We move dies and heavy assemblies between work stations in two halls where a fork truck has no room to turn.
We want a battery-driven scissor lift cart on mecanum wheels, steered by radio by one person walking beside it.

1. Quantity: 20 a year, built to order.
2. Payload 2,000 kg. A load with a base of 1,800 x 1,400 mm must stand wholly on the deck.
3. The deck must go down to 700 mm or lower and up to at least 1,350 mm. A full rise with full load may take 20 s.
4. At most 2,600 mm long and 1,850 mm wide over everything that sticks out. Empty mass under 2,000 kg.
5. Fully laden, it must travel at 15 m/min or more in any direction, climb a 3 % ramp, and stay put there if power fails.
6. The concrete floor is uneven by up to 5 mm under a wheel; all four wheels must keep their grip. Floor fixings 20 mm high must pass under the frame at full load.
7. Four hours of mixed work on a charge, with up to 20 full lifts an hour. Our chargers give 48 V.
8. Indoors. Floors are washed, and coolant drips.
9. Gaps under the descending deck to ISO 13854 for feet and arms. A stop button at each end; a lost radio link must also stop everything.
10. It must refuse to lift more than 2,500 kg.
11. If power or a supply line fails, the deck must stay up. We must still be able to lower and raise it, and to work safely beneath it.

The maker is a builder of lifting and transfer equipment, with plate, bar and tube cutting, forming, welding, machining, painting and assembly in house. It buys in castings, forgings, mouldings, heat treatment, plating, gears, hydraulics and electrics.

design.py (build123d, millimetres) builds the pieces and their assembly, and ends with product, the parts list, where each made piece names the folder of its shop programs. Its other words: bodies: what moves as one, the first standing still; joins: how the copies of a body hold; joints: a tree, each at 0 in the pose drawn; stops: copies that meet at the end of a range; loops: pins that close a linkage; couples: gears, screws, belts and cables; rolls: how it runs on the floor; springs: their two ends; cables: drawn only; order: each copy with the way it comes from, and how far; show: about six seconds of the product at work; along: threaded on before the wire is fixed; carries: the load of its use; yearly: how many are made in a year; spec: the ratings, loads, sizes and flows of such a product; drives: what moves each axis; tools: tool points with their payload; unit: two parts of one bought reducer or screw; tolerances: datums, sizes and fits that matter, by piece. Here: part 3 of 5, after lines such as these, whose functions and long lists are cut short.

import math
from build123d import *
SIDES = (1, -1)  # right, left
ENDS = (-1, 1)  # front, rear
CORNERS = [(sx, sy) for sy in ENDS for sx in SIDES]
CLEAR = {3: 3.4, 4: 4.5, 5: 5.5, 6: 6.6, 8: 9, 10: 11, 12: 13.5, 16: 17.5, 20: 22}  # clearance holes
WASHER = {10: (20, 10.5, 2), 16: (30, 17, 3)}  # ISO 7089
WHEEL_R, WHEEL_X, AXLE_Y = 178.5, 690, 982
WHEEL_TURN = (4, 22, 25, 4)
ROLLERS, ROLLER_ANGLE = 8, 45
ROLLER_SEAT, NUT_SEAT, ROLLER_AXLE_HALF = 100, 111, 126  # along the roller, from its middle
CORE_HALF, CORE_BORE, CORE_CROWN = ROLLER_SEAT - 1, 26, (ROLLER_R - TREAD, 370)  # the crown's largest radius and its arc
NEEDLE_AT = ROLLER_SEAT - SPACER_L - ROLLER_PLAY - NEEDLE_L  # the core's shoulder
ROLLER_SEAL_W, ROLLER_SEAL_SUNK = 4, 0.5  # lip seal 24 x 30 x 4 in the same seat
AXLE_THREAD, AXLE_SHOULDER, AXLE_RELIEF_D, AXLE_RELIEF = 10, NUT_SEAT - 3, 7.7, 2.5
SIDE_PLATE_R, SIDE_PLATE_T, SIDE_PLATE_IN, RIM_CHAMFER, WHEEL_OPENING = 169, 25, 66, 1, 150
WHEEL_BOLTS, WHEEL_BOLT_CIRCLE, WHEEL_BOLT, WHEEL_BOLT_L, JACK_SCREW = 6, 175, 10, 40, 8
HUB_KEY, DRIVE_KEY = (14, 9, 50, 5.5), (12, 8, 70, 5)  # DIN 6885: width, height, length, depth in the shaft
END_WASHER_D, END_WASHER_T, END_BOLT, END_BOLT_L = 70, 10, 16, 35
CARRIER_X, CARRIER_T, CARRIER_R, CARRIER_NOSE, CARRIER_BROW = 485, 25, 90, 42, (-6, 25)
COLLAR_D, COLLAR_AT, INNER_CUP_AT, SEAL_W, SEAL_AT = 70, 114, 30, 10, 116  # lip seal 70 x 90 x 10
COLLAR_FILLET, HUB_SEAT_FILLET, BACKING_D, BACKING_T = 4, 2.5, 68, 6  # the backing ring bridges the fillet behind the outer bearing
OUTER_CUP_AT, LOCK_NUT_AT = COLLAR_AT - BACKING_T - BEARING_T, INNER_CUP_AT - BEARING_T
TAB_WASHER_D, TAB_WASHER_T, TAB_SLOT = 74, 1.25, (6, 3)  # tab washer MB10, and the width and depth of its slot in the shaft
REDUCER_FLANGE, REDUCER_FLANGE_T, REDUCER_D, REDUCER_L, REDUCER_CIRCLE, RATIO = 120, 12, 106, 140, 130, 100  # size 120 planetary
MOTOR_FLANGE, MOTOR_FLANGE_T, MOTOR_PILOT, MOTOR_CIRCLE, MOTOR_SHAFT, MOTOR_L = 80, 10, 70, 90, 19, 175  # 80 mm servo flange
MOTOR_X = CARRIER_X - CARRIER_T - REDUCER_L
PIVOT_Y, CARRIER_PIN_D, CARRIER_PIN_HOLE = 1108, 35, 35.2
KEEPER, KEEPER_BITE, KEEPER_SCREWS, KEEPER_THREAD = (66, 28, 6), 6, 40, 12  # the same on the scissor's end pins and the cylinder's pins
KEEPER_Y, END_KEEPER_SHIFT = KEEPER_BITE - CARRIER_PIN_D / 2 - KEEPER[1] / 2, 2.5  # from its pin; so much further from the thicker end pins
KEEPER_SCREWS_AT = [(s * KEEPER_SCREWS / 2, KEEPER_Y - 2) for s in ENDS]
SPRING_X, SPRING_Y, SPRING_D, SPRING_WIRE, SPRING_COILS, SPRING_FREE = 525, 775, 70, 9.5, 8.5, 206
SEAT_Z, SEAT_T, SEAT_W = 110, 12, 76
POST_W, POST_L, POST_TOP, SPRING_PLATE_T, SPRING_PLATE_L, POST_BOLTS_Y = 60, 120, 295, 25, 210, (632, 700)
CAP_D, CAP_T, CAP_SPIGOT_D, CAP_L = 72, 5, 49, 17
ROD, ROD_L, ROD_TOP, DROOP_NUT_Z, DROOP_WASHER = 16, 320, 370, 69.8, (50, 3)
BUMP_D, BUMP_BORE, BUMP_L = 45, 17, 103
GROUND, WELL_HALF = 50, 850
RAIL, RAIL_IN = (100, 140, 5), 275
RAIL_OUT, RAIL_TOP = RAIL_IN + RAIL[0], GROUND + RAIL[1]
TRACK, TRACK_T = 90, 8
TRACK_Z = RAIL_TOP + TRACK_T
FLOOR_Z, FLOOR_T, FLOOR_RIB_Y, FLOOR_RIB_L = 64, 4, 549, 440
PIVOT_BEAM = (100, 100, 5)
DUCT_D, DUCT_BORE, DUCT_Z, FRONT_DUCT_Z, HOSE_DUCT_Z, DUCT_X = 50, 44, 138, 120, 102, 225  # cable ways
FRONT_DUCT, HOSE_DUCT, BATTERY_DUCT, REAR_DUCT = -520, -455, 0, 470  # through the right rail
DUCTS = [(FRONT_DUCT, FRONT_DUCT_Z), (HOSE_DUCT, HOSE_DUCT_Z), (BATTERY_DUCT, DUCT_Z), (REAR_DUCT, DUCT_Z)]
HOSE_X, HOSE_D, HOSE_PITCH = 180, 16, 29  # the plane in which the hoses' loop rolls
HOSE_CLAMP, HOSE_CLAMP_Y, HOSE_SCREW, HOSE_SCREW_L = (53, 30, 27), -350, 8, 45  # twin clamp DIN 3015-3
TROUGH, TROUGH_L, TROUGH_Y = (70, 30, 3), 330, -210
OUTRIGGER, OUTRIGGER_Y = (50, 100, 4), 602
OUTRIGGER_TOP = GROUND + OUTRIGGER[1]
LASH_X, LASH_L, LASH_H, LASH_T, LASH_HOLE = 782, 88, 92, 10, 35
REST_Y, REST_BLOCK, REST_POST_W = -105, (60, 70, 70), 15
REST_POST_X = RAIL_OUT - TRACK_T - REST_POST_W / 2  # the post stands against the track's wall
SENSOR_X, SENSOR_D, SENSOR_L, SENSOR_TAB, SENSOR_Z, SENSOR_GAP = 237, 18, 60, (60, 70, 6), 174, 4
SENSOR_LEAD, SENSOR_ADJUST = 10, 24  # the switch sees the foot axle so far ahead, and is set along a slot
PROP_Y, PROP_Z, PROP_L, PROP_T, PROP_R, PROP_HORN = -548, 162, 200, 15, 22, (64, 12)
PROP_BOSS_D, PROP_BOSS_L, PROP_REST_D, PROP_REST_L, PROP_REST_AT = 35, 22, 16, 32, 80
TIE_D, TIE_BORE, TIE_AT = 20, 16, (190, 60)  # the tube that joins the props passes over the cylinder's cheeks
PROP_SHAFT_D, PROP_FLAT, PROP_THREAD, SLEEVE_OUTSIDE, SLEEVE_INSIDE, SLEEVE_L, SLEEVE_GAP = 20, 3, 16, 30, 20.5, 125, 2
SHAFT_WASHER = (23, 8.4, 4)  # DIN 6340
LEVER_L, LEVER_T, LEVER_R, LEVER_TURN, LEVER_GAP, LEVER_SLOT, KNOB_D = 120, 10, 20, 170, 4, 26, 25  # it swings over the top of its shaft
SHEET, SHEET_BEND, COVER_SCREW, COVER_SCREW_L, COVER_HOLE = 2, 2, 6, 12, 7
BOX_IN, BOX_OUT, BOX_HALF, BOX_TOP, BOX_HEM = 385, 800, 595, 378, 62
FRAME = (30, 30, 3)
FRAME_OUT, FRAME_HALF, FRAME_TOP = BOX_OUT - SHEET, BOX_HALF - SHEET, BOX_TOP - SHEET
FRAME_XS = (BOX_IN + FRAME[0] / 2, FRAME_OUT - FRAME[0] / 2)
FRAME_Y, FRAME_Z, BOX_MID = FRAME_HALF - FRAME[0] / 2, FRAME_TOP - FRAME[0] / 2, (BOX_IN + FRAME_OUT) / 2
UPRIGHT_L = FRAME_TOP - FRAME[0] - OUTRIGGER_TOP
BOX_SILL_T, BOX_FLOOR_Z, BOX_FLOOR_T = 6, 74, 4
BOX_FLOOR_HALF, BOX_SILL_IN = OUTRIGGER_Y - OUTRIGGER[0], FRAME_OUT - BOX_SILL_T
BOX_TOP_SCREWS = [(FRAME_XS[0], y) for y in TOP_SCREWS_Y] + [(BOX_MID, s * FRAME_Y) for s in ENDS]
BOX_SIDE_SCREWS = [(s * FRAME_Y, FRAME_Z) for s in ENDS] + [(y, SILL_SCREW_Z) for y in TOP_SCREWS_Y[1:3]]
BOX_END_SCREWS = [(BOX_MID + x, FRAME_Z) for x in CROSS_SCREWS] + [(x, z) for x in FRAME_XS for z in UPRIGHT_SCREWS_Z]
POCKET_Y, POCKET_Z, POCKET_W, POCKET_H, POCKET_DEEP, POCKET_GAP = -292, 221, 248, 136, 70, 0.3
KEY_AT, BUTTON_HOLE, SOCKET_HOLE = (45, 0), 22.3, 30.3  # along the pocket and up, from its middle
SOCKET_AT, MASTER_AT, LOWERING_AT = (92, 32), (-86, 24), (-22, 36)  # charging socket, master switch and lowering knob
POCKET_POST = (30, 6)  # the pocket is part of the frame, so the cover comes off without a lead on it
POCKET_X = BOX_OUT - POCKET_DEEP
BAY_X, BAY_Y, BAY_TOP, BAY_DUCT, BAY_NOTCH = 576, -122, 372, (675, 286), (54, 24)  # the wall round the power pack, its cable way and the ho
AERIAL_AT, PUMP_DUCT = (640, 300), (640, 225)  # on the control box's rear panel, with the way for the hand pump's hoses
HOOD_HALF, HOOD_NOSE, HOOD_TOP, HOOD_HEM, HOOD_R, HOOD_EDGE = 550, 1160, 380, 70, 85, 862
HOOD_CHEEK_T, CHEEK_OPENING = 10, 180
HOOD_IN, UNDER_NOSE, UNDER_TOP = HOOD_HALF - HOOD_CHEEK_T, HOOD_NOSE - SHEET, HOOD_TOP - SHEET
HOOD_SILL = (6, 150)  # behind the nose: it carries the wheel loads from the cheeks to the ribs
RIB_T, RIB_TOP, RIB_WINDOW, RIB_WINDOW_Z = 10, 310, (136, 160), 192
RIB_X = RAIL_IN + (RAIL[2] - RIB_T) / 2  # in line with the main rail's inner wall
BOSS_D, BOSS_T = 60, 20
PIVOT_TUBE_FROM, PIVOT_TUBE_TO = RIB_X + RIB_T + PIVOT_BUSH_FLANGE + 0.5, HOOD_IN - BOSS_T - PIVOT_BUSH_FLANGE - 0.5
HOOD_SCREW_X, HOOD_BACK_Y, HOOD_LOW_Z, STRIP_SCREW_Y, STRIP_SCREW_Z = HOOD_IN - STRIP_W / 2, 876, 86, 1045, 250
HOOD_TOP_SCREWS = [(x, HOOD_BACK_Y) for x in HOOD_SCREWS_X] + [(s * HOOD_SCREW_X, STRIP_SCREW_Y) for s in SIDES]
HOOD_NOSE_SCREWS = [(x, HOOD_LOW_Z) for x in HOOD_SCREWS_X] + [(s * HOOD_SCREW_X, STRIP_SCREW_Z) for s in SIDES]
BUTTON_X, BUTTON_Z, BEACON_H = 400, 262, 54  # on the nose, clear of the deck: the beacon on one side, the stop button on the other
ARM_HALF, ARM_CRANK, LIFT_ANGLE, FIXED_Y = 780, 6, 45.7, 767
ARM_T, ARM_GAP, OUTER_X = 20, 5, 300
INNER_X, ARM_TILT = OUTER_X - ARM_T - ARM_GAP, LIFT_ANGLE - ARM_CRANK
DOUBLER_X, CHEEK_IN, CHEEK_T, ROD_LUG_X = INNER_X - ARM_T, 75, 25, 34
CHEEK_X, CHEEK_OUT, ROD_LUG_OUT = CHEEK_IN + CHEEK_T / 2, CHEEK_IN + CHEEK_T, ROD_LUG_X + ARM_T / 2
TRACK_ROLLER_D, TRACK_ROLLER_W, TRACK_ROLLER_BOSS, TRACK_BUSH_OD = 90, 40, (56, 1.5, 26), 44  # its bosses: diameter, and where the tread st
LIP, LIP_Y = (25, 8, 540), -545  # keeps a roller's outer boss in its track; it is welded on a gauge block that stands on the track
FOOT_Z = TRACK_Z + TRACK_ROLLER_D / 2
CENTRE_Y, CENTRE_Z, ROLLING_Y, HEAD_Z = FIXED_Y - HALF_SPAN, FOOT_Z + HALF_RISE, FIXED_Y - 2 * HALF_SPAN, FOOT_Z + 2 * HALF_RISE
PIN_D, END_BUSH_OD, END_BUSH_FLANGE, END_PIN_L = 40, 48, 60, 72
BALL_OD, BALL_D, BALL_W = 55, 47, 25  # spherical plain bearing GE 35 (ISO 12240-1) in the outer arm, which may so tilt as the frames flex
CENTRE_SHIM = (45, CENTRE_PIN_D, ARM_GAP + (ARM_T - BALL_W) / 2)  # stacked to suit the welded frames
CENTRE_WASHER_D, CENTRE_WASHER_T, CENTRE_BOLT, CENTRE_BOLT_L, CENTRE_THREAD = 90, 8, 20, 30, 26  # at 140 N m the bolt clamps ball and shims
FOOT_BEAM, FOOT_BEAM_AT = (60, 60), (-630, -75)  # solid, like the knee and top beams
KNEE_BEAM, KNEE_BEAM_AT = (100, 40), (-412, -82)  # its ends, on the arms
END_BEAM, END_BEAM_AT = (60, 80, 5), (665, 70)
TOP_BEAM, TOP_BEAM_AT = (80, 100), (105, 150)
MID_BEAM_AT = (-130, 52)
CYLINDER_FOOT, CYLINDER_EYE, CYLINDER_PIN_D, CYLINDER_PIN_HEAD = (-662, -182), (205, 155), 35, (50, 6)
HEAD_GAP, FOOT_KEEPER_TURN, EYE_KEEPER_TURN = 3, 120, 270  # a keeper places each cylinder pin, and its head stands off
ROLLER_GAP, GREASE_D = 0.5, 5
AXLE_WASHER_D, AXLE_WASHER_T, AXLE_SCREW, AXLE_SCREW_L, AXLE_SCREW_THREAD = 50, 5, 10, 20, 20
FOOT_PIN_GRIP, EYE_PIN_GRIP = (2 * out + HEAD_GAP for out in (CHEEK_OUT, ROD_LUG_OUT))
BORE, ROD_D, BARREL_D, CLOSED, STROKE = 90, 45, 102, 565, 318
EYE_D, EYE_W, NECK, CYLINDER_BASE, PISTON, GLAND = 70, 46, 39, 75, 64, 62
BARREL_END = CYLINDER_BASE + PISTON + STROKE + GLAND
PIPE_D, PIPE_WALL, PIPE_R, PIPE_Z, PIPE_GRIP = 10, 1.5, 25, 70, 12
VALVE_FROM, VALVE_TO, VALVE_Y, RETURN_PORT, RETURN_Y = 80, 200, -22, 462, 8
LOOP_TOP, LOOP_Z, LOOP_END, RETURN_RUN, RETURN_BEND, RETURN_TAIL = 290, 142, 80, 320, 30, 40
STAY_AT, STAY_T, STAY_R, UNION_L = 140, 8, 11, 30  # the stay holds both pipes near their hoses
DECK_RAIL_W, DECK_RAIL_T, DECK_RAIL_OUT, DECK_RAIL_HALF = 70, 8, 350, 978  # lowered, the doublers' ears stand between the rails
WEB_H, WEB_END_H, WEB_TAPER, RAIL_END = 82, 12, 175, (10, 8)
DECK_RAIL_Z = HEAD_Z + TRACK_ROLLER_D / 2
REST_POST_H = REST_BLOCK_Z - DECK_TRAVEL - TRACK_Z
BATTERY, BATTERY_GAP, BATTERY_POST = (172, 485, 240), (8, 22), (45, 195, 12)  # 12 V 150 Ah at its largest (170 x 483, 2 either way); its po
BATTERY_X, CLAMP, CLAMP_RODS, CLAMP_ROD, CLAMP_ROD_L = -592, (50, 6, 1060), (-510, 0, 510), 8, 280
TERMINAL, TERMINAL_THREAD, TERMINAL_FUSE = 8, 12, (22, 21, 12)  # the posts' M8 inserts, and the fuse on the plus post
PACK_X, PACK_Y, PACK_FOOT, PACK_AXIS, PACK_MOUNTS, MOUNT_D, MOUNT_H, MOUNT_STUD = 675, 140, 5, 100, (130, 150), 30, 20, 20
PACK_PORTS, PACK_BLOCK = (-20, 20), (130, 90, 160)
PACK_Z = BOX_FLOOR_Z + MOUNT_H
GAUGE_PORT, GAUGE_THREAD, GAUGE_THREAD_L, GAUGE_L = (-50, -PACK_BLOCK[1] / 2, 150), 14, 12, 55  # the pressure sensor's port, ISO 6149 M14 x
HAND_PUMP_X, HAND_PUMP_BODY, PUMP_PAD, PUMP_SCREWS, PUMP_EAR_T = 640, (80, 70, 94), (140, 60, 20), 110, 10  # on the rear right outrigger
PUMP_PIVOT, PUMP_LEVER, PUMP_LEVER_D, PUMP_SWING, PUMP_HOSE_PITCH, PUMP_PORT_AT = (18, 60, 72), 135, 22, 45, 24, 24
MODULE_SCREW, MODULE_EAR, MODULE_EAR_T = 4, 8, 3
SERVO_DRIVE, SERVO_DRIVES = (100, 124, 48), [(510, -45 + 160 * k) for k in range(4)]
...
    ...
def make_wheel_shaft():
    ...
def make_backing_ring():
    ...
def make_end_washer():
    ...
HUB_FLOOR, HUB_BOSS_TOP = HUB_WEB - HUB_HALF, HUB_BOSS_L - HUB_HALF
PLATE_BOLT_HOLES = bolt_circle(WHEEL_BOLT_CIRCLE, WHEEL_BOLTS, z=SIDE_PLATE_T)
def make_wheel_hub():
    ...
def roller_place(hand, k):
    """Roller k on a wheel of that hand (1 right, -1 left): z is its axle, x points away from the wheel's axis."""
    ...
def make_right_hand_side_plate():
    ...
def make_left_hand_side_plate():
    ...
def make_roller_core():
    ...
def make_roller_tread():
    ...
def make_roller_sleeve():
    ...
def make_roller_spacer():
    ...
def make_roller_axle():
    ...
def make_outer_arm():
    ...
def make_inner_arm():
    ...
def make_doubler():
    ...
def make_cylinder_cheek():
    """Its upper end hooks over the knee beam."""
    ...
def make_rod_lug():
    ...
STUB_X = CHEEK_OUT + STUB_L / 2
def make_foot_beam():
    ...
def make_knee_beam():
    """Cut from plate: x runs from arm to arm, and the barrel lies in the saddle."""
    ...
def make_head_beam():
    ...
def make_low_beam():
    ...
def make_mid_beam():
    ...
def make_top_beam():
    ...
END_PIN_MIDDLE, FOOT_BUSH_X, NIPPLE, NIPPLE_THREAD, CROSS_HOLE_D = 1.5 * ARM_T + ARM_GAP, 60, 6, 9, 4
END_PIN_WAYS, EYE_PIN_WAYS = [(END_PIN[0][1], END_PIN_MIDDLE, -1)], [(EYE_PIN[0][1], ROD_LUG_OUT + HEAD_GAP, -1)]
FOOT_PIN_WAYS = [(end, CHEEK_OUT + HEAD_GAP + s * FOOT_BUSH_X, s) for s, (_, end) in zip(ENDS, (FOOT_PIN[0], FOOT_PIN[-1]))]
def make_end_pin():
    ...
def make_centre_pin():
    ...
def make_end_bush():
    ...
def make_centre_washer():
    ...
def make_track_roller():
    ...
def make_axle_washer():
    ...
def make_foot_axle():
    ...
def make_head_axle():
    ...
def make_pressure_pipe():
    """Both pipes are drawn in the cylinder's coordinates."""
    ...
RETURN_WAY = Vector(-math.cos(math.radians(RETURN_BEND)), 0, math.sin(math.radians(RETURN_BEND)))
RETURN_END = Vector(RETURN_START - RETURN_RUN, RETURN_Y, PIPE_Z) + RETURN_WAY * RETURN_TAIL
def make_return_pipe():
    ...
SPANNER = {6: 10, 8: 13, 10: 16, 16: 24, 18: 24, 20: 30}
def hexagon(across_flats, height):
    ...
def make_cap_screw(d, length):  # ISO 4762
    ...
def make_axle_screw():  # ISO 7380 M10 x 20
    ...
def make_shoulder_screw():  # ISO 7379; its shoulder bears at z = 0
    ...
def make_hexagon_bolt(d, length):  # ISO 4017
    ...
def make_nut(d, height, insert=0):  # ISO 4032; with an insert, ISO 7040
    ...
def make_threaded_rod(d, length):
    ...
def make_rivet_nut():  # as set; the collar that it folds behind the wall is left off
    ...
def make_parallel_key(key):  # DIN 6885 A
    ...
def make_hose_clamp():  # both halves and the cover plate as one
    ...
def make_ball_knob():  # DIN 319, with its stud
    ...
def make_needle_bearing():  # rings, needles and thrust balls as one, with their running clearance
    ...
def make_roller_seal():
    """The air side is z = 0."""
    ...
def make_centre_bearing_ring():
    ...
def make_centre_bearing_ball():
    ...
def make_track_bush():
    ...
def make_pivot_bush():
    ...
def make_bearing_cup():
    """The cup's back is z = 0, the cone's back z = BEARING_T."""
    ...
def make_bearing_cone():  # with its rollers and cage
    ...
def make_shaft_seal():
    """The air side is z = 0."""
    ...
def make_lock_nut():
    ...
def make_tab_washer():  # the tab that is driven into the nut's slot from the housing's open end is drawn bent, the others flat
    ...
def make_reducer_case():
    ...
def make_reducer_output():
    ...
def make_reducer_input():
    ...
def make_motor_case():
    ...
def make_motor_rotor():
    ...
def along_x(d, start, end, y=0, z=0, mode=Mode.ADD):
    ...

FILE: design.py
def make_cylinder_barrel():
    with BuildPart() as barrel:
        along_x(BARREL_D, NECK, BARREL_END)
        chamfer(barrel.edges().filter_by(GeomType.CIRCLE), 2)
        Cylinder(EYE_D / 2, 2 * CHEEK_IN - 2, rotation=(90, 0, 0))  # cross tube; the bronze bushes in it and in the rod's eye are left off
        Box(NECK, EYE_D, 0.8 * EYE_D, align=(Align.MIN, Align.CENTER, Align.CENTER))
        with Locations(((VALVE_FROM + VALVE_TO - 18) / 2, VALVE_Y, PIPE_Z - 10)):
            Box(VALVE_TO - VALVE_FROM - 18, 30, 44)  # hose-burst valve on the lower G3/8 port
        with BuildSketch(Plane.YZ.offset(STAY_AT)):
            add(round_about((VALVE_Y - STAY_R, 0, 0), (RETURN_Y + STAY_R, 0, 0), (RETURN_Y, PIPE_Z, STAY_R), (VALVE_Y + 2 * STAY_R, PIPE_Z + 2.5 * STAY_R, -STAY_R), (VALVE_Y, LOOP_Z, STAY_R)))
            with Locations((RETURN_Y, PIPE_Z), (VALVE_Y, LOOP_Z)):
                Circle(PIPE_D / 2 + 0.1, mode=Mode.SUBTRACT)
        extrude(amount=STAY_T)
        with Locations((RETURN_PORT, RETURN_Y, PIPE_Z - 7)):
            Cylinder(14, 40)  # banjo on the upper port
        for x, y, way in ((VALVE_TO - 18, VALVE_Y, 1), (RETURN_PORT - 12, RETURN_Y, -1)):
            with Locations(Plane(origin=(x, y, PIPE_Z), z_dir=(way, 0, 0))):
                add(hexagon(19, 18))  # cutting-ring unions for 10 mm pipe
            holes([(x + way * 18, y, PIPE_Z)], (way, 0, 0), PIPE_D, PIPE_GRIP)
            along_x(6, *sorted((x + way * 18, VALVE_FROM + 8 if way > 0 else RETURN_PORT + 3)), y, PIPE_Z, Mode.SUBTRACT)
        holes([(VALVE_FROM + 11, VALVE_Y, PIPE_Z + 3), (RETURN_PORT - 2, RETURN_Y, PIPE_Z + 3)], (0, 0, 1), 6, PIPE_Z - 32)
        along_x(BORE, CYLINDER_BASE, BARREL_END - GLAND, mode=Mode.SUBTRACT)
        along_x(ROD_D + 0.1, CYLINDER_BASE, BARREL_END, mode=Mode.SUBTRACT)
        Cylinder(CYLINDER_PIN_D / 2 + 0.05, 2 * CHEEK_X, rotation=(90, 0, 0), mode=Mode.SUBTRACT)
    return barrel.part


def make_cylinder_rod():
    with BuildPart() as rod:
        along_x(BORE - 0.1, CYLINDER_BASE, CYLINDER_BASE + PISTON)
        along_x(ROD_D, CYLINDER_BASE, CLOSED - EYE_D / 4 - 5)
        with Locations(Location((CLOSED, 0, 0), (90, 0, 0))):
            Cylinder(EYE_D / 2, EYE_W)
            Cylinder(CYLINDER_PIN_D / 2 + 0.05, EYE_W, mode=Mode.SUBTRACT)
    return rod.part


def make_hose_union():
    """The pipe ends at z = 0, the hose begins at its top."""
    with BuildPart() as union:
        add(Pos(0, 0, -PIPE_GRIP) * hexagon(19, UNION_L))
        Hole(3)
        Cylinder(PIPE_D / 2, PIPE_GRIP, align=HANGING, mode=Mode.SUBTRACT)
    return union.part


PUMP_BOX, PUMP_BOX_AT, VALVE_COIL, VALVE_X, RELEASE_H, PORT_X, PORT_H = (60, 80, 50), (0, -150, PACK_AXIS + 50), (18, 48), 42, 62, -35, 16
TANK_END = 400
HAND_PORT, SUCTION_PORT = (0, 30, PACK_FOOT + PACK_BLOCK[2]), (PUMP_DUCT[0] + PUMP_HOSE_PITCH / 2 - PACK_X, TANK_END, PUMP_DUCT[1] - PACK_Z)


def make_power_pack():
    """It stands on its foot at z = 0; the tank lies toward +y, the motor toward -y."""
    with BuildPart() as pack:
        with BuildSketch():
            RectangleRounded(PACK_MOUNTS[0] + 36, PACK_MOUNTS[1] + 36, 10)
            with GridLocations(*PACK_MOUNTS, 2, 2):
                Circle(CLEAR[8] / 2, mode=Mode.SUBTRACT)
        extrude(amount=PACK_FOOT)
        with Locations((0, 0, PACK_FOOT)):
            Box(*PACK_BLOCK, align=ON_FLOOR)  # manifold with relief, check and lowering valves, and the flow control that sets the lowering speed
        with Locations(Plane(origin=(0, 0, PACK_AXIS), z_dir=(0, 1, 0)).location):
            add(turned([(0, -245), (112, -245, 8), (112, -45), (100, -45), (100, 105), (175, 120), (175, TANK_END, 14), (0, TANK_END)]))
        with Locations((0, 350, PACK_AXIS + 80)):
            Cylinder(20, 35, align=ON_FLOOR)  # filler and breather
        with Locations(PUMP_BOX_AT):
            Box(*PUMP_BOX, align=ON_FLOOR)  # pump contactor
        with Locations((VALVE_X, 0, PACK_FOOT + PACK_BLOCK[2])):
            Cylinder(*VALVE_COIL, align=ON_FLOOR)  # the lowering valve's coil
            Cylinder(8, RELEASE_H, align=ON_FLOOR)  # its hand release, which the lowering knob's cable pulls
        with Locations(*[(PORT_X, y, PACK_FOOT + PACK_BLOCK[2]) for y in PACK_PORTS]):
            add(hexagon(22, PORT_H))  # G3/8 ports
        with Locations(Pos(HAND_PORT), pointing(SUCTION_PORT, (0, 1, 0))):
            add(hexagon(19, PORT_H))  # G1/4 ports for the hand pump: beyond the check valve, and on the tank's pick-up pipe
        holes([GAUGE_PORT], (0, -1, 0), GAUGE_THREAD, GAUGE_THREAD_L + 3)
    return pack.part


def make_pressure_sensor():
    with BuildPart() as sensor:
        add(hexagon(22, 10))
        revolve(half_section([(0, -GAUGE_THREAD_L), (GAUGE_THREAD, -GAUGE_THREAD_L, 1), (GAUGE_THREAD, 10), (21, 10), (21, 35), (15, 35), (15, GAUGE_L, 1), (0, GAUGE_L)]), axis=Axis.Z)  # with its M12 plug
    return sensor.part


HAND_PUMP_PORTS = [(s * PUMP_HOSE_PITCH / 2, HAND_PUMP_BODY[1] / 2, PUMP_PORT_AT) for s in SIDES]  # pressure, suction

def make_hand_pump_body():
    """Its back is z = 0, and y is up. The plunger and its link are left off"""
    x, y, z = PUMP_PIVOT
    with BuildPart() as body:
        Box(*HAND_PUMP_BODY, align=ON_FLOOR)
        Box(PUMP_SCREWS + 24, PUMP_PAD[1], PUMP_EAR_T, align=ON_FLOOR)
        holes([(s * PUMP_SCREWS / 2, 0, PUMP_EAR_T) for s in SIDES], (0, 0, 1), CLEAR[8], PUMP_EAR_T)
        with BuildSketch(Plane.XY.offset(z)):
            add(round_about((x, 0, 14), (x, y, 14)))
        extrude(amount=PUMP_LEVER_D / 2 + 7, both=True)  # the lever's fork
        with Locations((x, HAND_PUMP_BODY[1] / 2, z)):
            Box(2 * x, y, PUMP_LEVER_D + 0.4, align=(Align.CENTER, Align.MIN, Align.CENTER), mode=Mode.SUBTRACT)
        with Locations(PUMP_PIVOT):
            Cylinder(5, 2 * PUMP_LEVER_D - 4)
        with Locations(*[pointing(at, (0, 1, 0)) for at in HAND_PUMP_PORTS]):
            add(hexagon(19, PORT_H))
    return body.part


def make_hand_pump_lever():
    """Pushed in; it lies toward -x from its pivot. Toe and heel meet the body at the ends of the stroke."""
    r = 4
    low = HAND_PUMP_BODY[1] / 2 - PUMP_PIVOT[1] + r
    heel = Vector(18, low).rotate(Axis.Z, PUMP_SWING)
    with BuildPart() as lever:
        along_x(PUMP_LEVER_D - 2, -PUMP_LEVER, 0)
        for tip in ((-30, low), (heel.X, heel.Y)):
            extrude(round_about((0, 0, 13), (*tip, r)), amount=PUMP_LEVER_D / 2, both=True)
        Hole(5.05)
    return lever.part


def make_mount_plate():
    return turned([(0, -MOUNT_STUD), (8, -MOUNT_STUD, 1), (8, 0), (MOUNT_D - 0.6, 0), (MOUNT_D - 0.6, 2), (0, 2)])


def make_mount_rubber():
    return turned([(0, 2), (MOUNT_D, 2), (MOUNT_D, MOUNT_H - 2), (0, MOUNT_H - 2)])


POST_TOPS = [(BATTERY_POST[0], s * BATTERY_POST[1], BATTERY[2] + BATTERY_POST[2]) for s in ENDS]  # minus, plus


def make_battery():
    with BuildPart() as battery:
        with BuildSketch():
            RectangleRounded(*BATTERY[:2], 8)
        extrude(amount=BATTERY[2])
        with Locations(*POST_TOPS):
            Cylinder(10, BATTERY_POST[2], align=HANGING)
        holes(POST_TOPS, (0, 0, 1), TERMINAL, TERMINAL_THREAD)
    return battery.part


def make_terminal_fuse():  # with its insulated bolt
    with BuildPart() as fuse:
        Box(*TERMINAL_FUSE, align=ON_FLOOR)
        fillet(fuse.edges().filter_by(Axis.Z), 2)
        add(Pos(0, 0, TERMINAL_FUSE[2]) * hexagon(SPANNER[TERMINAL], 6))
        Cylinder(TERMINAL / 2, TERMINAL_THREAD - 2, align=HANGING)
    return fuse.part


def module(name):
    """A unit on the control panel, with its plugs and a screwed ear at each end."""
    width, length, height = MODULES[name][0]
    with BuildPart() as unit:
        Box(width, length, height, align=ON_FLOOR)
        fillet(unit.edges().filter_by(Axis.Z), 3)
        Box(0.6 * width, length + 4 * MODULE_EAR, MODULE_EAR_T, align=ON_FLOOR)
        holes([(0, s * (length / 2 + MODULE_EAR), MODULE_EAR_T) for s in ENDS], (0, 0, 1), CLEAR[MODULE_SCREW], MODULE_EAR_T)
        with Locations(*[(x, y, height) for x, y in PLUGS[name].values()]):
            Box(*PLUG_SIZE, PLUG_H, align=ON_FLOOR)
    return unit.part


def make_servo_drive():
    with BuildPart() as drive:
        add(module("Servo drive"))
        with Locations((SERVO_DRIVE[0] / 2, 0, SERVO_DRIVE[2] / 2)):
            with GridLocations(0, 12, 1, 9):
                Box(20, 6, SERVO_DRIVE[2], mode=Mode.SUBTRACT)  # cooling fins
    return drive.part


def make_fuse_isolator():
    with BuildPart() as isolator:
        add(module("Fuse isolator"))
        with Locations((0, 0, MODULES["Fuse isolator"][0][2])):
            Box(60, 14, 24, align=ON_FLOOR)  # handle, worked only to change a fuse with the cover off
    return isolator.part


def make_tilt_sensor():
    with BuildPart() as sensor:
        Box(*TILT_SENSOR, align=ON_FLOOR)
        Box(TILT_SENSOR_SCREWS + 14, TILT_SENSOR[1], MODULE_EAR_T, align=ON_FLOOR)
        holes([(s * TILT_SENSOR_SCREWS / 2, 0, MODULE_EAR_T) for s in SIDES], (0, 0, 1), CLEAR[MODULE_SCREW], MODULE_EAR_T)
    return sensor.part


def make_limit_sensor():
    return turned([(0, -SENSOR_L), (SENSOR_D, -SENSOR_L, 1), (SENSOR_D, 0, 1), (0, 0)])


def make_tube_plug():
    """Its cap lies above z = 0, its skirt in the tube."""
    side, _, wall = FRAME
    with BuildPart() as plug:
        with BuildSketch():
            RectangleRounded(side, side, 2 * wall)
        extrude(amount=3)
        extrude(tube_section(side - 2 * wall, side - 2 * wall, wall / 2), amount=-12)
    return plug.part


def make_grommet(wall):
    return turned([(DUCT_BORE, -3), (DUCT_D + 8, -3, 1), (DUCT_D + 8, 0), (DUCT_D, 0), (DUCT_D, wall), (DUCT_D + 8, wall), (DUCT_D + 8, wall + 3, 1), (DUCT_BORE, wall + 3)])


# Panel units: the panel's front is z = 0
BARREL, BARREL_L, CONTACTS_L, SOCKET_D = 22, 16, 30, 30
MASTER, MASTER_NECK, MASTER_STUDS, MASTER_STUD_L = (56, 56, 46), 12, (-14, 14), 12
KEY_BOW, KEY_EYE_AT, KEY_EYE_D, KEY_RING_R, KEY_RING_WIRE, KEY_TAG = (26, 28), 70, 6, 12, 1.6, (20, 36, 3)


def make_ring_nut(d):
    with BuildPart() as nut:
        with Locations((0, 0, -SHEET)):
            Cylinder(d / 2 + 3.5, 6, align=HANGING)
            with PolarLocations(d / 2 + 3.8, 8):
                Cylinder(1.4, 6, align=HANGING, mode=Mode.SUBTRACT)
        Hole(d / 2)
    return nut.part


def make_contact_block():
    with BuildPart() as block:
        with Locations((0, 0, -BARREL_L)):
            Box(30, 38, CONTACTS_L, align=HANGING)
        fillet(block.edges().filter_by(Axis.Z), 2)
    return block.part


def make_stop_button_body():
    return turned([(0, -BARREL_L), (BARREL, -BARREL_L), (BARREL, 0), (30, 0), (30, 9, 1.2), (18, 9), (18, 2), (0, 2)])


def make_stop_button_head():
    with BuildPart() as head:
        revolve(half_section([(0, 6), (18, 6), (18, 14), (34, 14), (34, 25), (0, 25)]), axis=Axis.Z)
        fillet(head.edges().group_by(Axis.Z)[-1], 4)
    return head.part


def make_beacon_base():
    return turned([(0, -2 * BARREL_L), (BARREL, -2 * BARREL_L), (BARREL, 0), (56, 0), (56, 8, 2), (0, 8)])


def make_beacon_lens():
    with BuildPart() as lens:
        with Locations((0, 0, 8)):
            Cone(25, 22, BEACON_H - 8, align=ON_FLOOR)
        fillet(lens.edges().group_by(Axis.Z)[-1], 20)
    return lens.part


def make_key_switch_body():
    with BuildPart() as body:
        revolve(half_section([(0, -BARREL_L), (BARREL, -BARREL_L), (BARREL, 0), (32, 0), (32, 22, 1.5), (19, 22), (19, 2), (0, 2)]), axis=Axis.Z)
        Box(NOTCH_W - 0.2, BARREL / 2 + NOTCH_DEEP, SHEET - 0.4, align=(Align.CENTER, Align.MIN, Align.MAX))  # lug in the hole's notch
    return body.part


def make_key_switch_lock():
    with BuildPart() as lock:
        with Locations((0, 0, 2)):
            Cylinder(9.5, 26, align=ON_FLOOR)
        with BuildSketch(Plane.YZ):
            with Locations((0, 40)):
                Rectangle(8, 28)
            with Locations((0, 64)):
                RectangleRounded(*KEY_BOW, 9)
            with Locations((0, KEY_EYE_AT)):
                Circle(KEY_EYE_D / 2, mode=Mode.SUBTRACT)
        extrude(amount=1.2, both=True)
    return lock.part


def make_charging_socket():
    return turned([(0, -2 * BARREL_L), (SOCKET_D, -2 * BARREL_L), (SOCKET_D, 0), (42, 0), (42, 4), (36, 4), (36, 22, 2), (0, 22)])


def make_master_switch_body():
    with BuildPart() as body:
        with Locations((0, 0, -SHEET)):
            Box(*MASTER, align=HANGING)
            fillet(body.edges().filter_by(Axis.Z), 8)
            Cylinder(SOCKET_D / 2, SHEET + MASTER_NECK, align=ON_FLOOR)
            Box(NOTCH_W - 0.2, SOCKET_D / 2 + NOTCH_DEEP, SHEET - 0.4, align=(Align.CENTER, Align.MIN, Align.MIN))  # lug in the hole's notch
        with Locations(*[(x, 0, -SHEET - MASTER[2]) for x in MASTER_STUDS]):
            Cylinder(8, MASTER_STUD_L, align=HANGING)  # terminals in their boots
    return body.part


def make_master_switch_knob():
    with BuildPart() as knob:
        with Locations((0, 0, MASTER_NECK)):
            Cylinder(22, 5, align=ON_FLOOR)
            Box(10, 42, 22, align=ON_FLOOR)
        holes([(5, 12, MASTER_NECK + 13)], (1, 0, 0), 7, 10)  # for a padlock
    return knob.part


def make_lowering_sleeve():
    return turned([(0, -2 * BARREL_L), (9, -2 * BARREL_L), (9, -BARREL_L), (BARREL, -BARREL_L), (BARREL, 0), (30, 0), (30, 4, 1), (0, 4)])


def make_lowering_knob():
    return turned([(0, 4), (10, 4), (10, 20), (32, 24, 1), (32, 32, 2), (0, 32)])


def make_aerial():
    return turned([(0, -BARREL_L), (BARREL, -BARREL_L), (BARREL, 0), (30, 0), (30, 10, 2), (14, 14), (10, 110, 2), (0, 110)])


def make_key_ring():
    with BuildPart() as ring:
        Torus(KEY_RING_R, KEY_RING_WIRE / 2)
    return ring.part


def make_key_tag():
    """It hangs toward -y from its eye."""
    with BuildPart() as tag:
        with BuildSketch():
            add(round_about((0, 0, KEY_EYE_D), (0, KEY_EYE_D + KEY_TAG[0] / 2 - KEY_TAG[1], KEY_TAG[0] / 2)))
            Circle(KEY_EYE_D / 2, mode=Mode.SUBTRACT)
        extrude(amount=KEY_TAG[2] / 2, both=True)
    return tag.part


# Places
def across(x, y, z, way=1, tilt=0):
    """z across the cart toward way, y up; x along the cart toward way, raised by tilt."""
    return Plane(origin=(x, y, z), x_dir=(0, way, 0), z_dir=(way, 0, 0)).location * Rot(0, 0, tilt)


def along(x, y, z, way=1):
    """x across the cart toward way, y up, z along the cart."""
    return Plane(origin=(x, y, z), x_dir=(way, 0, 0), z_dir=(0, -way, 0)).location


def pointing(at, way):
    return Plane(origin=at, z_dir=way).location


def outer(x, at=(0, 0)):
    return across(x, CENTRE_Y, CENTRE_Z, 1, ARM_TILT) * Pos(*at)


def inner(x, at=(0, 0)):
    return across(x, CENTRE_Y, CENTRE_Z, -1, ARM_TILT) * Pos(*at)


def on_axle(sx, sy, x):
    return across(sx * x, sy * AXLE_Y, WHEEL_R, sx)


def on_nose(sy, x):
    return along(sy * x, sy * HOOD_NOSE, BUTTON_Z, -sy)


def at_spring(sx, sy, z):
    return Pos(sx * SPRING_X, sy * SPRING_Y, z)


def pin_length(angle):
    """From pin to pin of the cylinder, with the arms at that angle."""
    turn = 2 * (angle - ARM_CRANK)
    return (Vector(*CYLINDER_FOOT).rotate(Axis.Z, turn) - Vector(-CYLINDER_EYE[0], CYLINDER_EYE[1])).length


FLIP = Rot(180, 0, 0)
FOOT_PIN_AT, EYE_PIN_AT = outer(0, CYLINDER_FOOT).position, inner(0, CYLINDER_EYE).position
CYLINDER_WAY = (EYE_PIN_AT - FOOT_PIN_AT).normalized()
CYLINDER = Plane(origin=FOOT_PIN_AT, x_dir=CYLINDER_WAY, z_dir=(0, -CYLINDER_WAY.Z, CYLINDER_WAY.Y)).location
PIPE_ENDS = [CYLINDER * pointing(*end) for end in (((LOOP_END, VALVE_Y, LOOP_Z), (-1, 0, 0)), (RETURN_END, RETURN_WAY))]
ROD_OUT = pin_length(LIFT_ANGLE) - CLOSED
HANDS = [-sx * sy for sx, sy in CORNERS]  # the rollers form an X from above
WHEELS = [on_axle(sx, sy, WHEEL_X) * Rot(0, 0, turn) for (sx, sy), turn in zip(CORNERS, WHEEL_TURN)]
SHAFTS = [wheel * Pos(0, 0, CARRIER_X - WHEEL_X) for wheel in WHEELS]
HOUSINGS = [on_axle(sx, sy, CARRIER_X) for sx, sy in CORNERS]
REDUCERS = [on_axle(sx, sy, CARRIER_X - CARRIER_T) for sx, sy in CORNERS]
MOTORS = [on_axle(sx, sy, MOTOR_X) for sx, sy in CORNERS]
ROLLER_PLACES = [wheel * roller_place(hand, k) for wheel, hand in zip(WHEELS, HANDS) for k in range(ROLLERS)]
ROLLER_ENDS = [place * end for place in ROLLER_PLACES for end in (Pos(), FLIP)]
WHEEL_SIDES = [[wheel * end * Pos(0, 0, SIDE_PLATE_IN) for end in (Pos(), FLIP)] for wheel in WHEELS]
WHEEL_BOLT_PLACES = [place * Pos(at) for sides in WHEEL_SIDES for place in sides for at in PLATE_BOLT_HOLES]
BEARINGS = [(Pos(0, 0, OUTER_CUP_AT)), Pos(0, 0, INNER_CUP_AT) * FLIP]
PIVOTS = [(sx, INNER_X, FOOT_Z, 0) for sx in SIDES] + [(sx, OUTER_X, HEAD_Z, 180) for sx in SIDES]  # on the chassis, on the deck
LIPS = [(RAIL_OUT - TRACK_T, RAIL_TOP + TRACK - LIP[1] / 2), (DECK_RAIL_OUT - DECK_RAIL_T, DECK_RAIL_Z - WEB_H + LIP[1] / 2)]
END_PINS = [across(sx * (x - END_PIN_MIDDLE), FIXED_Y, z, sx, turn + 180) for sx, x, z, turn in PIVOTS]
TRACK_ROLLERS = [across(sx * (x + ARM_T / 2 + ROLLER_GAP), ROLLING_Y, z, sx) for x, z in ((OUTER_X, FOOT_Z), (INNER_X, HEAD_Z)) for sx in SIDES]
FOOT_PIN_PLACE = outer(CHEEK_OUT + HEAD_GAP, CYLINDER_FOOT) * Rot(0, 0, FOOT_KEEPER_TURN) * Rot(0, 180, 0)
EYE_PIN_PLACE = inner(ROD_LUG_OUT + HEAD_GAP, CYLINDER_EYE) * Rot(0, 0, EYE_KEEPER_TURN)
KEEPERS = [across(sx * RIB_X, sy * PIVOT_Y, WHEEL_R, -sx) for sx, sy in CORNERS] + [FOOT_PIN_PLACE * Pos(0, 0, FOOT_PIN_GRIP), EYE_PIN_PLACE * Pos(0, 0, EYE_PIN_GRIP)]
KEEPERS += [place * Pos(0, -END_KEEPER_SHIFT) * Rot(0, 180, 0) for place in END_PINS]
NIPPLES = [place * pointing((0, 0, end), (0, 0, s)) for place, ways in [*[(pin, END_PIN_WAYS) for pin in END_PINS], (FOOT_PIN_PLACE, FOOT_PIN_WAYS), (EYE_PIN_PLACE, EYE_PIN_WAYS)] for end, _, s in ways]
CENTRES, CENTRE_WASHERS = ([across(s * x, CENTRE_Y, CENTRE_Z, -s) for s in SIDES] for x in (OUTER_X, DOUBLER_X - ARM_T / 2))
HOSE_CLAMPS = [Pos(HOSE_X, HOSE_CLAMP_Y, FLOOR_Z + TROUGH[2]), outer(HOSE_X, FOOT_BEAM_AT) * Plane(origin=(0, -FOOT_BEAM[1] / 2, 0), x_dir=(0, 0, 1), z_dir=(0, -1, 0)).location]
PROP_PIVOT, PROP_LEVER = across(RAIL_IN - PROP_BOSS_L, PROP_Y, PROP_Z, -1), across(-LEVER_X, PROP_Y, PROP_Z, 1, LEVER_TURN)
PROP_SHAFT_ENDS = [across(PROP_T / 2 - PROP_X, PROP_Y, PROP_Z), across(-LEVER_X - LEVER_T, PROP_Y, PROP_Z, -1)]
HAND_PUMP = along(HAND_PUMP_X, OUTRIGGER_Y + PUMP_PAD[2], GROUND + OUTRIGGER[1] / 2, -1)
GAUGE = Pos(PACK_X, PACK_Y, PACK_Z) * pointing(GAUGE_PORT, (0, -1, 0))
POCKET = across(POCKET_X, POCKET_Y, POCKET_Z)
KEY_SWITCH, SOCKET, MASTER_SWITCH, LOWERING = (POCKET * Pos(*at) for at in (KEY_AT, SOCKET_AT, MASTER_AT, LOWERING_AT))
KEY_HANG = (KEY_EYE_D - KEY_RING_WIRE) / 2 - 0.1  # from an eye's middle to the wire that lies in it
KEY_RING = KEY_SWITCH * Pos(0, -KEY_HANG - KEY_RING_R, KEY_EYE_AT)
AERIAL = pointing((AERIAL_AT[0], BOX_HALF, AERIAL_AT[1]), (0, 1, 0))
STOPS, BEACONS = ([on_nose(sy, s * BUTTON_X) for sy in ENDS] for s in (-1, 1))
TILT_SENSOR_PLACE = inner(0, [-v for v in END_BEAM_AT]) * Plane(origin=(-END_BEAM[0] / 2, 0, -TILT_SENSOR_X), x_dir=(0, 0, 1), z_dir=(-1, 0, 0)).location
SENSOR_Y, SENSOR_TOP = ROLLING_Y + SENSOR_LEAD, FOOT_Z - PIN_D / 2 - SENSOR_GAP
BATTERIES = [Pos(BATTERY_X + i * (BATTERY[0] + BATTERY_GAP[0]) / 2, j * (BATTERY[1] + BATTERY_GAP[1]) / 2, BOX_FLOOR_Z) * Rot(0, 0, 90 - 90 * i) for i in SIDES for j in ENDS]
BATTERY_TOP = BOX_FLOOR_Z + BATTERY[2]
LINER_L = RAIL[0] + 8
LINERS = [((s * (RAIL_IN - 4), y, z), (s, 0, 0)) for s, y, z in [*[(1, *duct) for duct in DUCTS], (-1, BATTERY_DUCT, DUCT_Z)]] + [((s * DUCT_X, FIXED_Y + LINER_L / 2, DUCT_Z), (0, -1, 0)) for s in SIDES]
COVER_SCREWS = {  # where each stands, and the way it points
    "hood": [screw for sy in ENDS for screw in [((x, sy * y, HOOD_TOP), (0, 0, 1)) for x, y in HOOD_TOP_SCREWS] + [((x, sy * HOOD_NOSE, z), (0, sy, 0)) for x, z in HOOD_NOSE_SCREWS]],
    "end": [((sx * x, sy * BOX_HALF, z), (0, sy, 0)) for sx, sy in CORNERS for x, z in BOX_END_SCREWS],
    "box": [screw for sx in SIDES for screw in [((sx * x, y, BOX_TOP), (0, 0, 1)) for x, y in BOX_TOP_SCREWS] + [((sx * BOX_OUT, y, z), (sx, 0, 0)) for y, z in BOX_SIDE_SCREWS]],
}
RIVET_NUTS = [(Vector(at) - Vector(way) * SHEET, way) for at, way in COVER_SCREWS["end"] + COVER_SCREWS["box"] if at[2] > OUTRIGGER_TOP]


def copies(piece, places):
    return [piece.moved(place) for place in places]


if __name__ == "__main__":
    lock_nut, module_screw, ring_nut, contacts, mount_plate = make_nut(8, 6.8, 2.4), make_cap_screw(MODULE_SCREW, 8), make_ring_nut(BARREL), make_contact_block(), make_mount_plate()
    assembly = Compound(children=[
        along(RAIL_IN + RAIL[0] / 2, 0, GROUND + RAIL[1] / 2) * make_right_main_rail(),  # Right main rail-1
        along(-RAIL_IN - RAIL[0] / 2, 0, GROUND + RAIL[1] / 2) * make_left_main_rail(),  # Left main rail-1
        *copies(make_roller_track(), [along(s * RAIL_OUT, 0, RAIL_TOP, -s) for s in SIDES]),  # Roller track
        *copies(make_track_lip(), [along(s * (x - LIP[0] / 2), LIP_Y, z) for x, z in LIPS for s in SIDES]),  # Track lip
        Pos(0, 0, FLOOR_Z - FLOOR_T / 2) * make_well_floor(),  # Well floor-1
        *copies(make_floor_rib(), [across(0, s * FLOOR_RIB_Y, FLOOR_Z + FRAME[1] / 2) for s in ENDS]),  # Floor rib
        *copies(make_tube_plug(), [across(sx * FLOOR_RIB_L / 2, sy * FLOOR_RIB_Y, FLOOR_Z + FRAME[1] / 2, sx) for sx, sy in CORNERS]),  # Tube plug
        along(HOSE_X, TROUGH_Y, FLOOR_Z) * make_hose_trough(),  # Hose trough-1
        across(0, FIXED_Y, TRACK_Z - PIVOT_BEAM[1] / 2) * make_pivot_beam(),  # Pivot beam-1
        *copies(make_pivot_lug(), [across(sx * (x + k * (ARM_T + ARM_GAP)), FIXED_Y, z, sx, turn) for sx, x, z, turn in PIVOTS for k in ENDS]),  # Pivot lug
        *copies(make_rest_post(), [Pos(s * REST_POST_X, REST_Y, TRACK_Z + round(REST_POST_H, 1) / 2) for s in SIDES]),  # Rest post
        Pos(RAIL_IN, SENSOR_Y, SENSOR_Z) * make_sensor_bracket(),  # Sensor bracket-1
        PROP_PIVOT * FLIP * make_prop_boss(),  # Prop boss-1
        *copies(make_prop_sleeve(), [across(-x, PROP_Y, PROP_Z, -1) for x in (PROP_X + PROP_T / 2 + SLEEVE_GAP, BOX_SILL_IN - SLEEVE_GAP - SLEEVE_L)]),  # Prop sleeve
        *copies(make_prop_rest(), [across(s * (RAIL_IN - PROP_REST_L / 2), PROP_Y - PROP_REST_AT, PROP_Z - PROP_R - PROP_REST_D / 2) for s in SIDES]),  # Prop rest
        across(PROP_X, PROP_Y, PROP_Z, 1, 180) * make_maintenance_prop(),  # Maintenance prop-1
        across(-PROP_X, PROP_Y, PROP_Z, 1, 180) * make_driven_prop(),  # Driven prop-1
        across(PROP_T / 2 - PROP_X, PROP_Y, PROP_Z, 1, 180) * Pos(*TIE_AT) * make_prop_tie(),  # Prop tie-1
        PROP_PIVOT * make_shoulder_screw(),  # Prop screw with thread lock-1
        across(-PROP_X - PROP_T / 2, PROP_Y, PROP_Z, -1) * make_prop_shaft(),  # Prop shaft-1
        PROP_LEVER * make_prop_lever(),  # Prop lever-1
        PROP_LEVER * Pos(LEVER_L, 0, -LEVER_T) * FLIP * make_ball_knob(),  # Prop lever knob-1
        *copies(plain_ring(*SHAFT_WASHER), PROP_SHAFT_ENDS),  # Prop shaft washer
        *copies(make_cap_screw(8, 16), [place * Pos(0, 0, SHAFT_WASHER[2]) for place in PROP_SHAFT_ENDS]),  # Prop shaft screw with thread lock
        HAND_PUMP * Pos(0, 0, -PUMP_PAD[2]) * make_pump_pad(),  # Pump pad-1
        HAND_PUMP * make_hand_pump_body(),  # Hand pump body-1
        HAND_PUMP * Pos(PUMP_PIVOT) * make_hand_pump_lever(),  # Hand pump lever-1
        *copies(make_cap_screw(8, 20), [HAND_PUMP * Pos(x, y, PUMP_EAR_T) for x, y, _ in PUMP_PAD_HOLES]),  # Hand pump screw
        *copies(make_outrigger(), [across(sx * BOX_FLOOR_X, sy * (OUTRIGGER_Y - OUTRIGGER[0] / 2), GROUND + OUTRIGGER[1] / 2) for sx, sy in CORNERS]),  # Outrigger
        *copies(make_lashing_lug(), [across(sx * LASH_X, sy * OUTRIGGER_Y, GROUND + OUTRIGGER[1] / 2, sy) for sx, sy in CORNERS]),  # Lashing lug
        Pos(BOX_FLOOR_X, 0, BOX_FLOOR_Z - BOX_FLOOR_T / 2) * make_control_floor(),  # Control floor-1
        Pos(-BOX_FLOOR_X, 0, BOX_FLOOR_Z - BOX_FLOOR_T / 2) * make_battery_floor(),  # Battery floor-1
        *copies(make_box_sill(), [along(s * (FRAME_OUT - BOX_SILL_T / 2), 0, GROUND + OUTRIGGER[1] / 2, s) for s in SIDES]),  # Box sill
        *copies(make_box_upright(), [Pos(sx * x, sy * FRAME_Y, OUTRIGGER_TOP + UPRIGHT_L / 2) * Rot(0, 0, 90 * sy) for sx, sy in CORNERS for x in FRAME_XS]),  # Box upright
        *copies(make_box_inner_rail(), [along(s * FRAME_XS[0], 0, FRAME_Z, s) for s in SIDES]),  # Box inner rail
        *copies(make_box_outer_rail(), [along(s * FRAME_XS[1], 0, FRAME_Z, s) for s in SIDES]),  # Box outer rail
        *copies(make_box_cross_rail(), [across(sx * BOX_MID, sy * FRAME_Y, FRAME_Z, sy) for sx, sy in CORNERS]),  # Box cross rail
        Pos(BAY_X, BAY_Y, BOX_FLOOR_Z + BAY_HALF) * Rot(0, 0, 180) * make_pack_bay_wall(),  # Pack bay wall-1
        along(BOX_IN, 0, RAIL_TOP + TRACK) * FLIP * make_splash_wall(),  # Splash wall-1
        *copies(make_pocket_post(), [Pos(FRAME_XS[1], POCKET_Y + s * (POCKET_W / 2 + SHEET + POCKET_POST[1] / 2), OUTRIGGER_TOP + UPRIGHT_L / 2) for s in ENDS]),  # Pocket post
        *copies(make_rivet_nut(), [pointing(*nut) for nut in RIVET_NUTS]),  # Rivet nut
        *copies(make_hood_wall(), [across(0, 0, 0, sy) for sy in ENDS]),  # Hood wall
        *copies(make_hood_cheek(), [across(sx * (HOOD_IN + HOOD_CHEEK_T / 2), 0, 0, sy) for sx, sy in CORNERS]),  # Hood cheek
        *copies(make_hood_rib(), [across(sx * (RIB_X + RIB_T / 2), 0, 0, sy) for sx, sy in CORNERS]),  # Hood rib
        *copies(make_hood_strip(), [across(sx * HOOD_SCREW_X, 0, 0, sy) for sx, sy in CORNERS]),  # Hood strip
        *copies(make_hood_sill(), [across(0, sy * (UNDER_NOSE - HOOD_SILL[0] / 2), HOOD_HEM + HOOD_SILL[1] / 2, sy) for sy in ENDS]),  # Hood sill
        *copies(make_pivot_boss(), [across(sx * (HOOD_IN - BOSS_T), sy * PIVOT_Y, WHEEL_R, sx) for sx, sy in CORNERS]),  # Pivot boss
        *copies(make_spring_post(), [Pos(sx * SPRING_X, sy * POST_Y, GROUND + POST_H / 2) * Rot(0, 0, 90 - 90 * sy) for sx, sy in CORNERS]),  # Spring post

        *copies(make_spring_plate(), [along(sx * SPRING_X, sy * SPRING_PLATE_Y, POST_TOP + SPRING_PLATE_T / 2, -sy) for sx, sy in CORNERS]),  # Spring plate
        *copies(make_cap_screw(12, 45), [Pos(sx * SPRING_X, sy * y, POST_TOP + SPRING_PLATE_T) for sx, sy in CORNERS for y in POST_BOLTS_Y]),  # Spring plate screw
        *copies(make_suspension_spring(), [at_spring(*c, SEAT_Z) for c in CORNERS]),  # Suspension spring
        *copies(make_spring_cap(), [at_spring(*c, POST_TOP) * FLIP for c in CORNERS]),  # Spring cap
        *copies(make_bump_stop(), [at_spring(*c, POST_TOP - CAP_L - BUMP_L) for c in CORNERS]),  # Bump stop
        *copies(make_threaded_rod(ROD, ROD_L), [at_spring(*c, ROD_TOP) for c in CORNERS]),  # Spring rod
        *copies(plain_ring(*WASHER[ROD]), [at_spring(*c, POST_TOP + SPRING_PLATE_T) for c in CORNERS]),  # Rod washer
        *copies(make_nut(ROD, 14.8), [at_spring(*c, POST_TOP + SPRING_PLATE_T + WASHER[ROD][2]) for c in CORNERS]),  # Rod nut
        *copies(plain_ring(DROOP_WASHER[0], ROD + 1, DROOP_WASHER[1]), [at_spring(*c, DROOP_NUT_Z) for c in CORNERS]),  # Droop washer
        *copies(make_nut(ROD, 8), [at_spring(*c, DROOP_NUT_Z + DROOP_WASHER[1]) for c in CORNERS]),  # Jam nut
        *copies(make_nut(ROD, 14.8), [at_spring(*c, DROOP_NUT_Z) * FLIP for c in CORNERS]),  # Droop nut
        *copies(make_carrier_plate(), [across(sx * TAIL_X, sy * AXLE_Y, WHEEL_R, sy) for sx, sy in CORNERS]),  # Carrier plate
        *copies(make_pivot_tube(), [across(sx * (PIVOT_TUBE_FROM + PIVOT_TUBE_L / 2), sy * PIVOT_Y, WHEEL_R, sx) for sx, sy in CORNERS]),  # Pivot tube
        *copies(make_spring_seat(), [at_spring(sx, sy, SEAT_Z - SEAT_T / 2) * Rot(0, 0, 90 - 90 * sx) for sx, sy in CORNERS]),  # Spring seat
        *copies(make_seat_ring(), [at_spring(*c, SEAT_Z - SEAT_T) for c in CORNERS]),  # Seat ring
        *copies(make_pivot_bush(), [across(sx * x, sy * PIVOT_Y, WHEEL_R, sx * way) for sx, sy in CORNERS for x, way in ((PIVOT_TUBE_FROM, -1), (PIVOT_TUBE_TO, 1))]),  # Pivot bush
        *copies(make_carrier_pin(), [across(sx * RIB_X, sy * PIVOT_Y, WHEEL_R, sx) for sx, sy in CORNERS]),  # Carrier pin
        *copies(make_pin_keeper(), [place * Pos(0, KEEPER_Y, KEEPER[2] / 2) for place in KEEPERS]),  # Pin keeper
        *copies(make_cap_screw(8, 16), [place * Pos(*at, KEEPER[2]) for place in KEEPERS for at in KEEPER_SCREWS_AT]),  # Keeper screw
        *copies(make_bearing_housing(), HOUSINGS),  # Bearing housing
        *copies(make_cap_screw(10, 30), [place * Pos(at) for place in HOUSINGS for at in FLANGE_HOLES]),  # Housing screw
        *copies(make_bearing_cup(), [place * at for place in HOUSINGS for at in BEARINGS]),  # Wheel bearing outer ring
        *copies(make_bearing_cone(), [place * at for place in SHAFTS for at in BEARINGS]),  # Wheel bearing inner ring
        *copies(make_shaft_seal(), [place * Pos(0, 0, SEAL_AT + SEAL_W) * FLIP for place in HOUSINGS]),  # Shaft seal
        *copies(make_wheel_shaft(), SHAFTS),  # Wheel shaft
        *copies(make_backing_ring(), [place * Pos(0, 0, COLLAR_AT - BACKING_T) for place in SHAFTS]),  # Backing ring
        *copies(make_tab_washer(), [place * Pos(0, 0, LOCK_NUT_AT) * FLIP for place in SHAFTS]),  # Tab washer
        *copies(make_lock_nut(), [place * Pos(0, 0, LOCK_NUT_AT - TAB_WASHER_T) * FLIP for place in SHAFTS]),  # Bearing lock nut
        *copies(make_parallel_key(DRIVE_KEY), [place * key_seat(*KEYWAYS[0]).location for place in SHAFTS]),  # Drive key
        *copies(make_parallel_key(HUB_KEY), [place * key_seat(*KEYWAYS[1]).location for place in SHAFTS]),  # Hub key
        *copies(make_reducer_case(), REDUCERS),  # Reducer case
        *copies(make_reducer_output(), [place * Pos(0, 0, -CARRIER_T) for place in SHAFTS]),  # Reducer output
        *copies(make_reducer_input(), REDUCERS),  # Reducer input
        *copies(make_cap_screw(8, 30), [place * Pos(at) * FLIP for place in REDUCERS for at in bolt_circle(REDUCER_CIRCLE, 4, 45, -REDUCER_FLANGE_T)]),  # Reducer screw
        *copies(make_motor_case(), MOTORS),  # Servo motor stator
        *copies(make_motor_rotor(), MOTORS),  # Servo motor rotor
        *copies(make_cap_screw(6, 20), [place * Pos(at) * FLIP for place in MOTORS for at in bolt_circle(MOTOR_CIRCLE, 4, 45, -MOTOR_FLANGE_T)]),  # Motor screw
        *copies(make_wheel_hub(), WHEELS),  # Wheel hub
        *copies(make_right_hand_side_plate(), WHEEL_SIDES[0] + WHEEL_SIDES[3]),  # Right hand side plate
        *copies(make_left_hand_side_plate(), WHEEL_SIDES[1] + WHEEL_SIDES[2]),  # Left hand side plate
        *copies(plain_ring(*WASHER[WHEEL_BOLT]), WHEEL_BOLT_PLACES),  # Wheel bolt washer
        *copies(make_hexagon_bolt(WHEEL_BOLT, WHEEL_BOLT_L), [place * Pos(0, 0, WASHER[WHEEL_BOLT][2]) for place in WHEEL_BOLT_PLACES]),  # Wheel bolt
        *copies(make_end_washer(), [place * Pos(0, 0, HUB_BOSS_TOP) for place in WHEELS]),  # End washer
        *copies(make_hexagon_bolt(END_BOLT, END_BOLT_L), [place * Pos(0, 0, HUB_BOSS_TOP + END_WASHER_T) for place in WHEELS]),  # End bolt with thread lock
        *copies(make_roller_tread(), ROLLER_PLACES),  # Roller tread
        *copies(make_roller_core(), ROLLER_PLACES),  # Roller core
        *copies(make_roller_axle(), ROLLER_PLACES),  # Roller axle
        *copies(make_roller_sleeve(), ROLLER_PLACES),  # Roller sleeve
        *copies(make_needle_bearing(), [place * Pos(0, 0, NEEDLE_AT) for place in ROLLER_ENDS]),  # Needle bearing
        *copies(make_roller_seal(), [place * Pos(0, 0, CORE_HALF - ROLLER_SEAL_SUNK) * FLIP for place in ROLLER_ENDS]),  # Roller seal
        *copies(make_roller_spacer(), [place * Pos(0, 0, ROLLER_SEAT) * FLIP for place in ROLLER_ENDS]),  # Roller spacer
        *copies(make_nut(AXLE_THREAD, 8.4, 3), [place * Pos(0, 0, NUT_SEAT) for place in ROLLER_ENDS]),  # Roller nut
        *copies(make_inner_arm(), [inner(s * INNER_X) for s in SIDES]),  # Inner arm
        *copies(make_doubler(), [inner(s * DOUBLER_X) for s in SIDES]),  # Doubler
        inner(0, TOP_BEAM_AT) * make_top_beam(),  # Top beam-1
        inner(0, MID_BEAM_AT) * make_mid_beam(),  # Mid beam-1
        inner(0, [-v for v in END_BEAM_AT]) * make_low_beam(),  # Low beam-1
        *copies(make_rod_lug(), [inner(s * ROD_LUG_X, CYLINDER_EYE) for s in SIDES]),  # Rod lug
        *copies(make_outer_arm(), [outer(s * OUTER_X) for s in SIDES]),  # Outer arm
        *copies(make_cylinder_cheek(), [outer(s * CHEEK_X) for s in SIDES]),  # Cylinder cheek
        *copies(make_foot_beam(), [outer(s * STUB_X, FOOT_BEAM_AT) for s in SIDES]),  # Foot beam
        outer(0, KNEE_BEAM_AT) * Rot(0, 90, 0) * make_knee_beam(),  # Knee beam-1
        outer(0, END_BEAM_AT) * make_head_beam(),  # Head beam-1
        *copies(make_centre_bearing_ring(), CENTRES),  # Centre bearing outer ring
        *copies(make_centre_bearing_ball(), CENTRES),  # Centre bearing inner ring
        *copies(plain_ring(*CENTRE_SHIM), [place * Pos(0, 0, BALL_W / 2) for place in CENTRES]),  # Centre shim
        *copies(make_centre_pin(), [place * Pos(0, 0, -BALL_W / 2) for place in CENTRES]),  # Centre pin
        *copies(make_centre_washer(), CENTRE_WASHERS),  # Centre washer
        *copies(make_hexagon_bolt(CENTRE_BOLT, CENTRE_BOLT_L), [place * Pos(0, 0, CENTRE_WASHER_T) for place in CENTRE_WASHERS]),  # Centre bolt with thread lock
        *copies(make_end_bush(), [across(sx * (x + ARM_T / 2), FIXED_Y, z, -sx) for sx, x, z, _ in PIVOTS]),  # End bush
        *copies(make_end_pin(), END_PINS),  # End pin
        across(0, ROLLING_Y, FOOT_Z) * make_foot_axle(),  # Foot axle-1
        across(0, ROLLING_Y, HEAD_Z) * make_head_axle(),  # Head axle-1
        *copies(make_track_roller(), TRACK_ROLLERS),  # Track roller
        *copies(make_track_bush(), TRACK_ROLLERS),  # Track roller bush
        *copies(make_axle_washer(), [place * Pos(0, 0, TRACK_ROLLER_W + ROLLER_GAP) for place in TRACK_ROLLERS]),  # Axle washer
        *copies(make_axle_screw(), [place * Pos(0, 0, TRACK_ROLLER_W + ROLLER_GAP + AXLE_WASHER_T) for place in TRACK_ROLLERS]),  # Axle screw with thread lock
        CYLINDER * make_cylinder_barrel(),  # Lift cylinder barrel-1
        CYLINDER * Pos(ROD_OUT, 0, 0) * make_cylinder_rod(),  # Lift cylinder rod-1
        CYLINDER * make_pressure_pipe(),  # Pressure pipe-1
        CYLINDER * make_return_pipe(),  # Return pipe-1
        *copies(make_hose_union(), PIPE_ENDS),  # Hose union
        *copies(make_hose_clamp(), HOSE_CLAMPS),  # Hose clamp
        *copies(make_cap_screw(HOSE_SCREW, HOSE_SCREW_L), [place * Pos(0, 0, HOSE_CLAMP[2]) for place in HOSE_CLAMPS]),  # Hose clamp screw
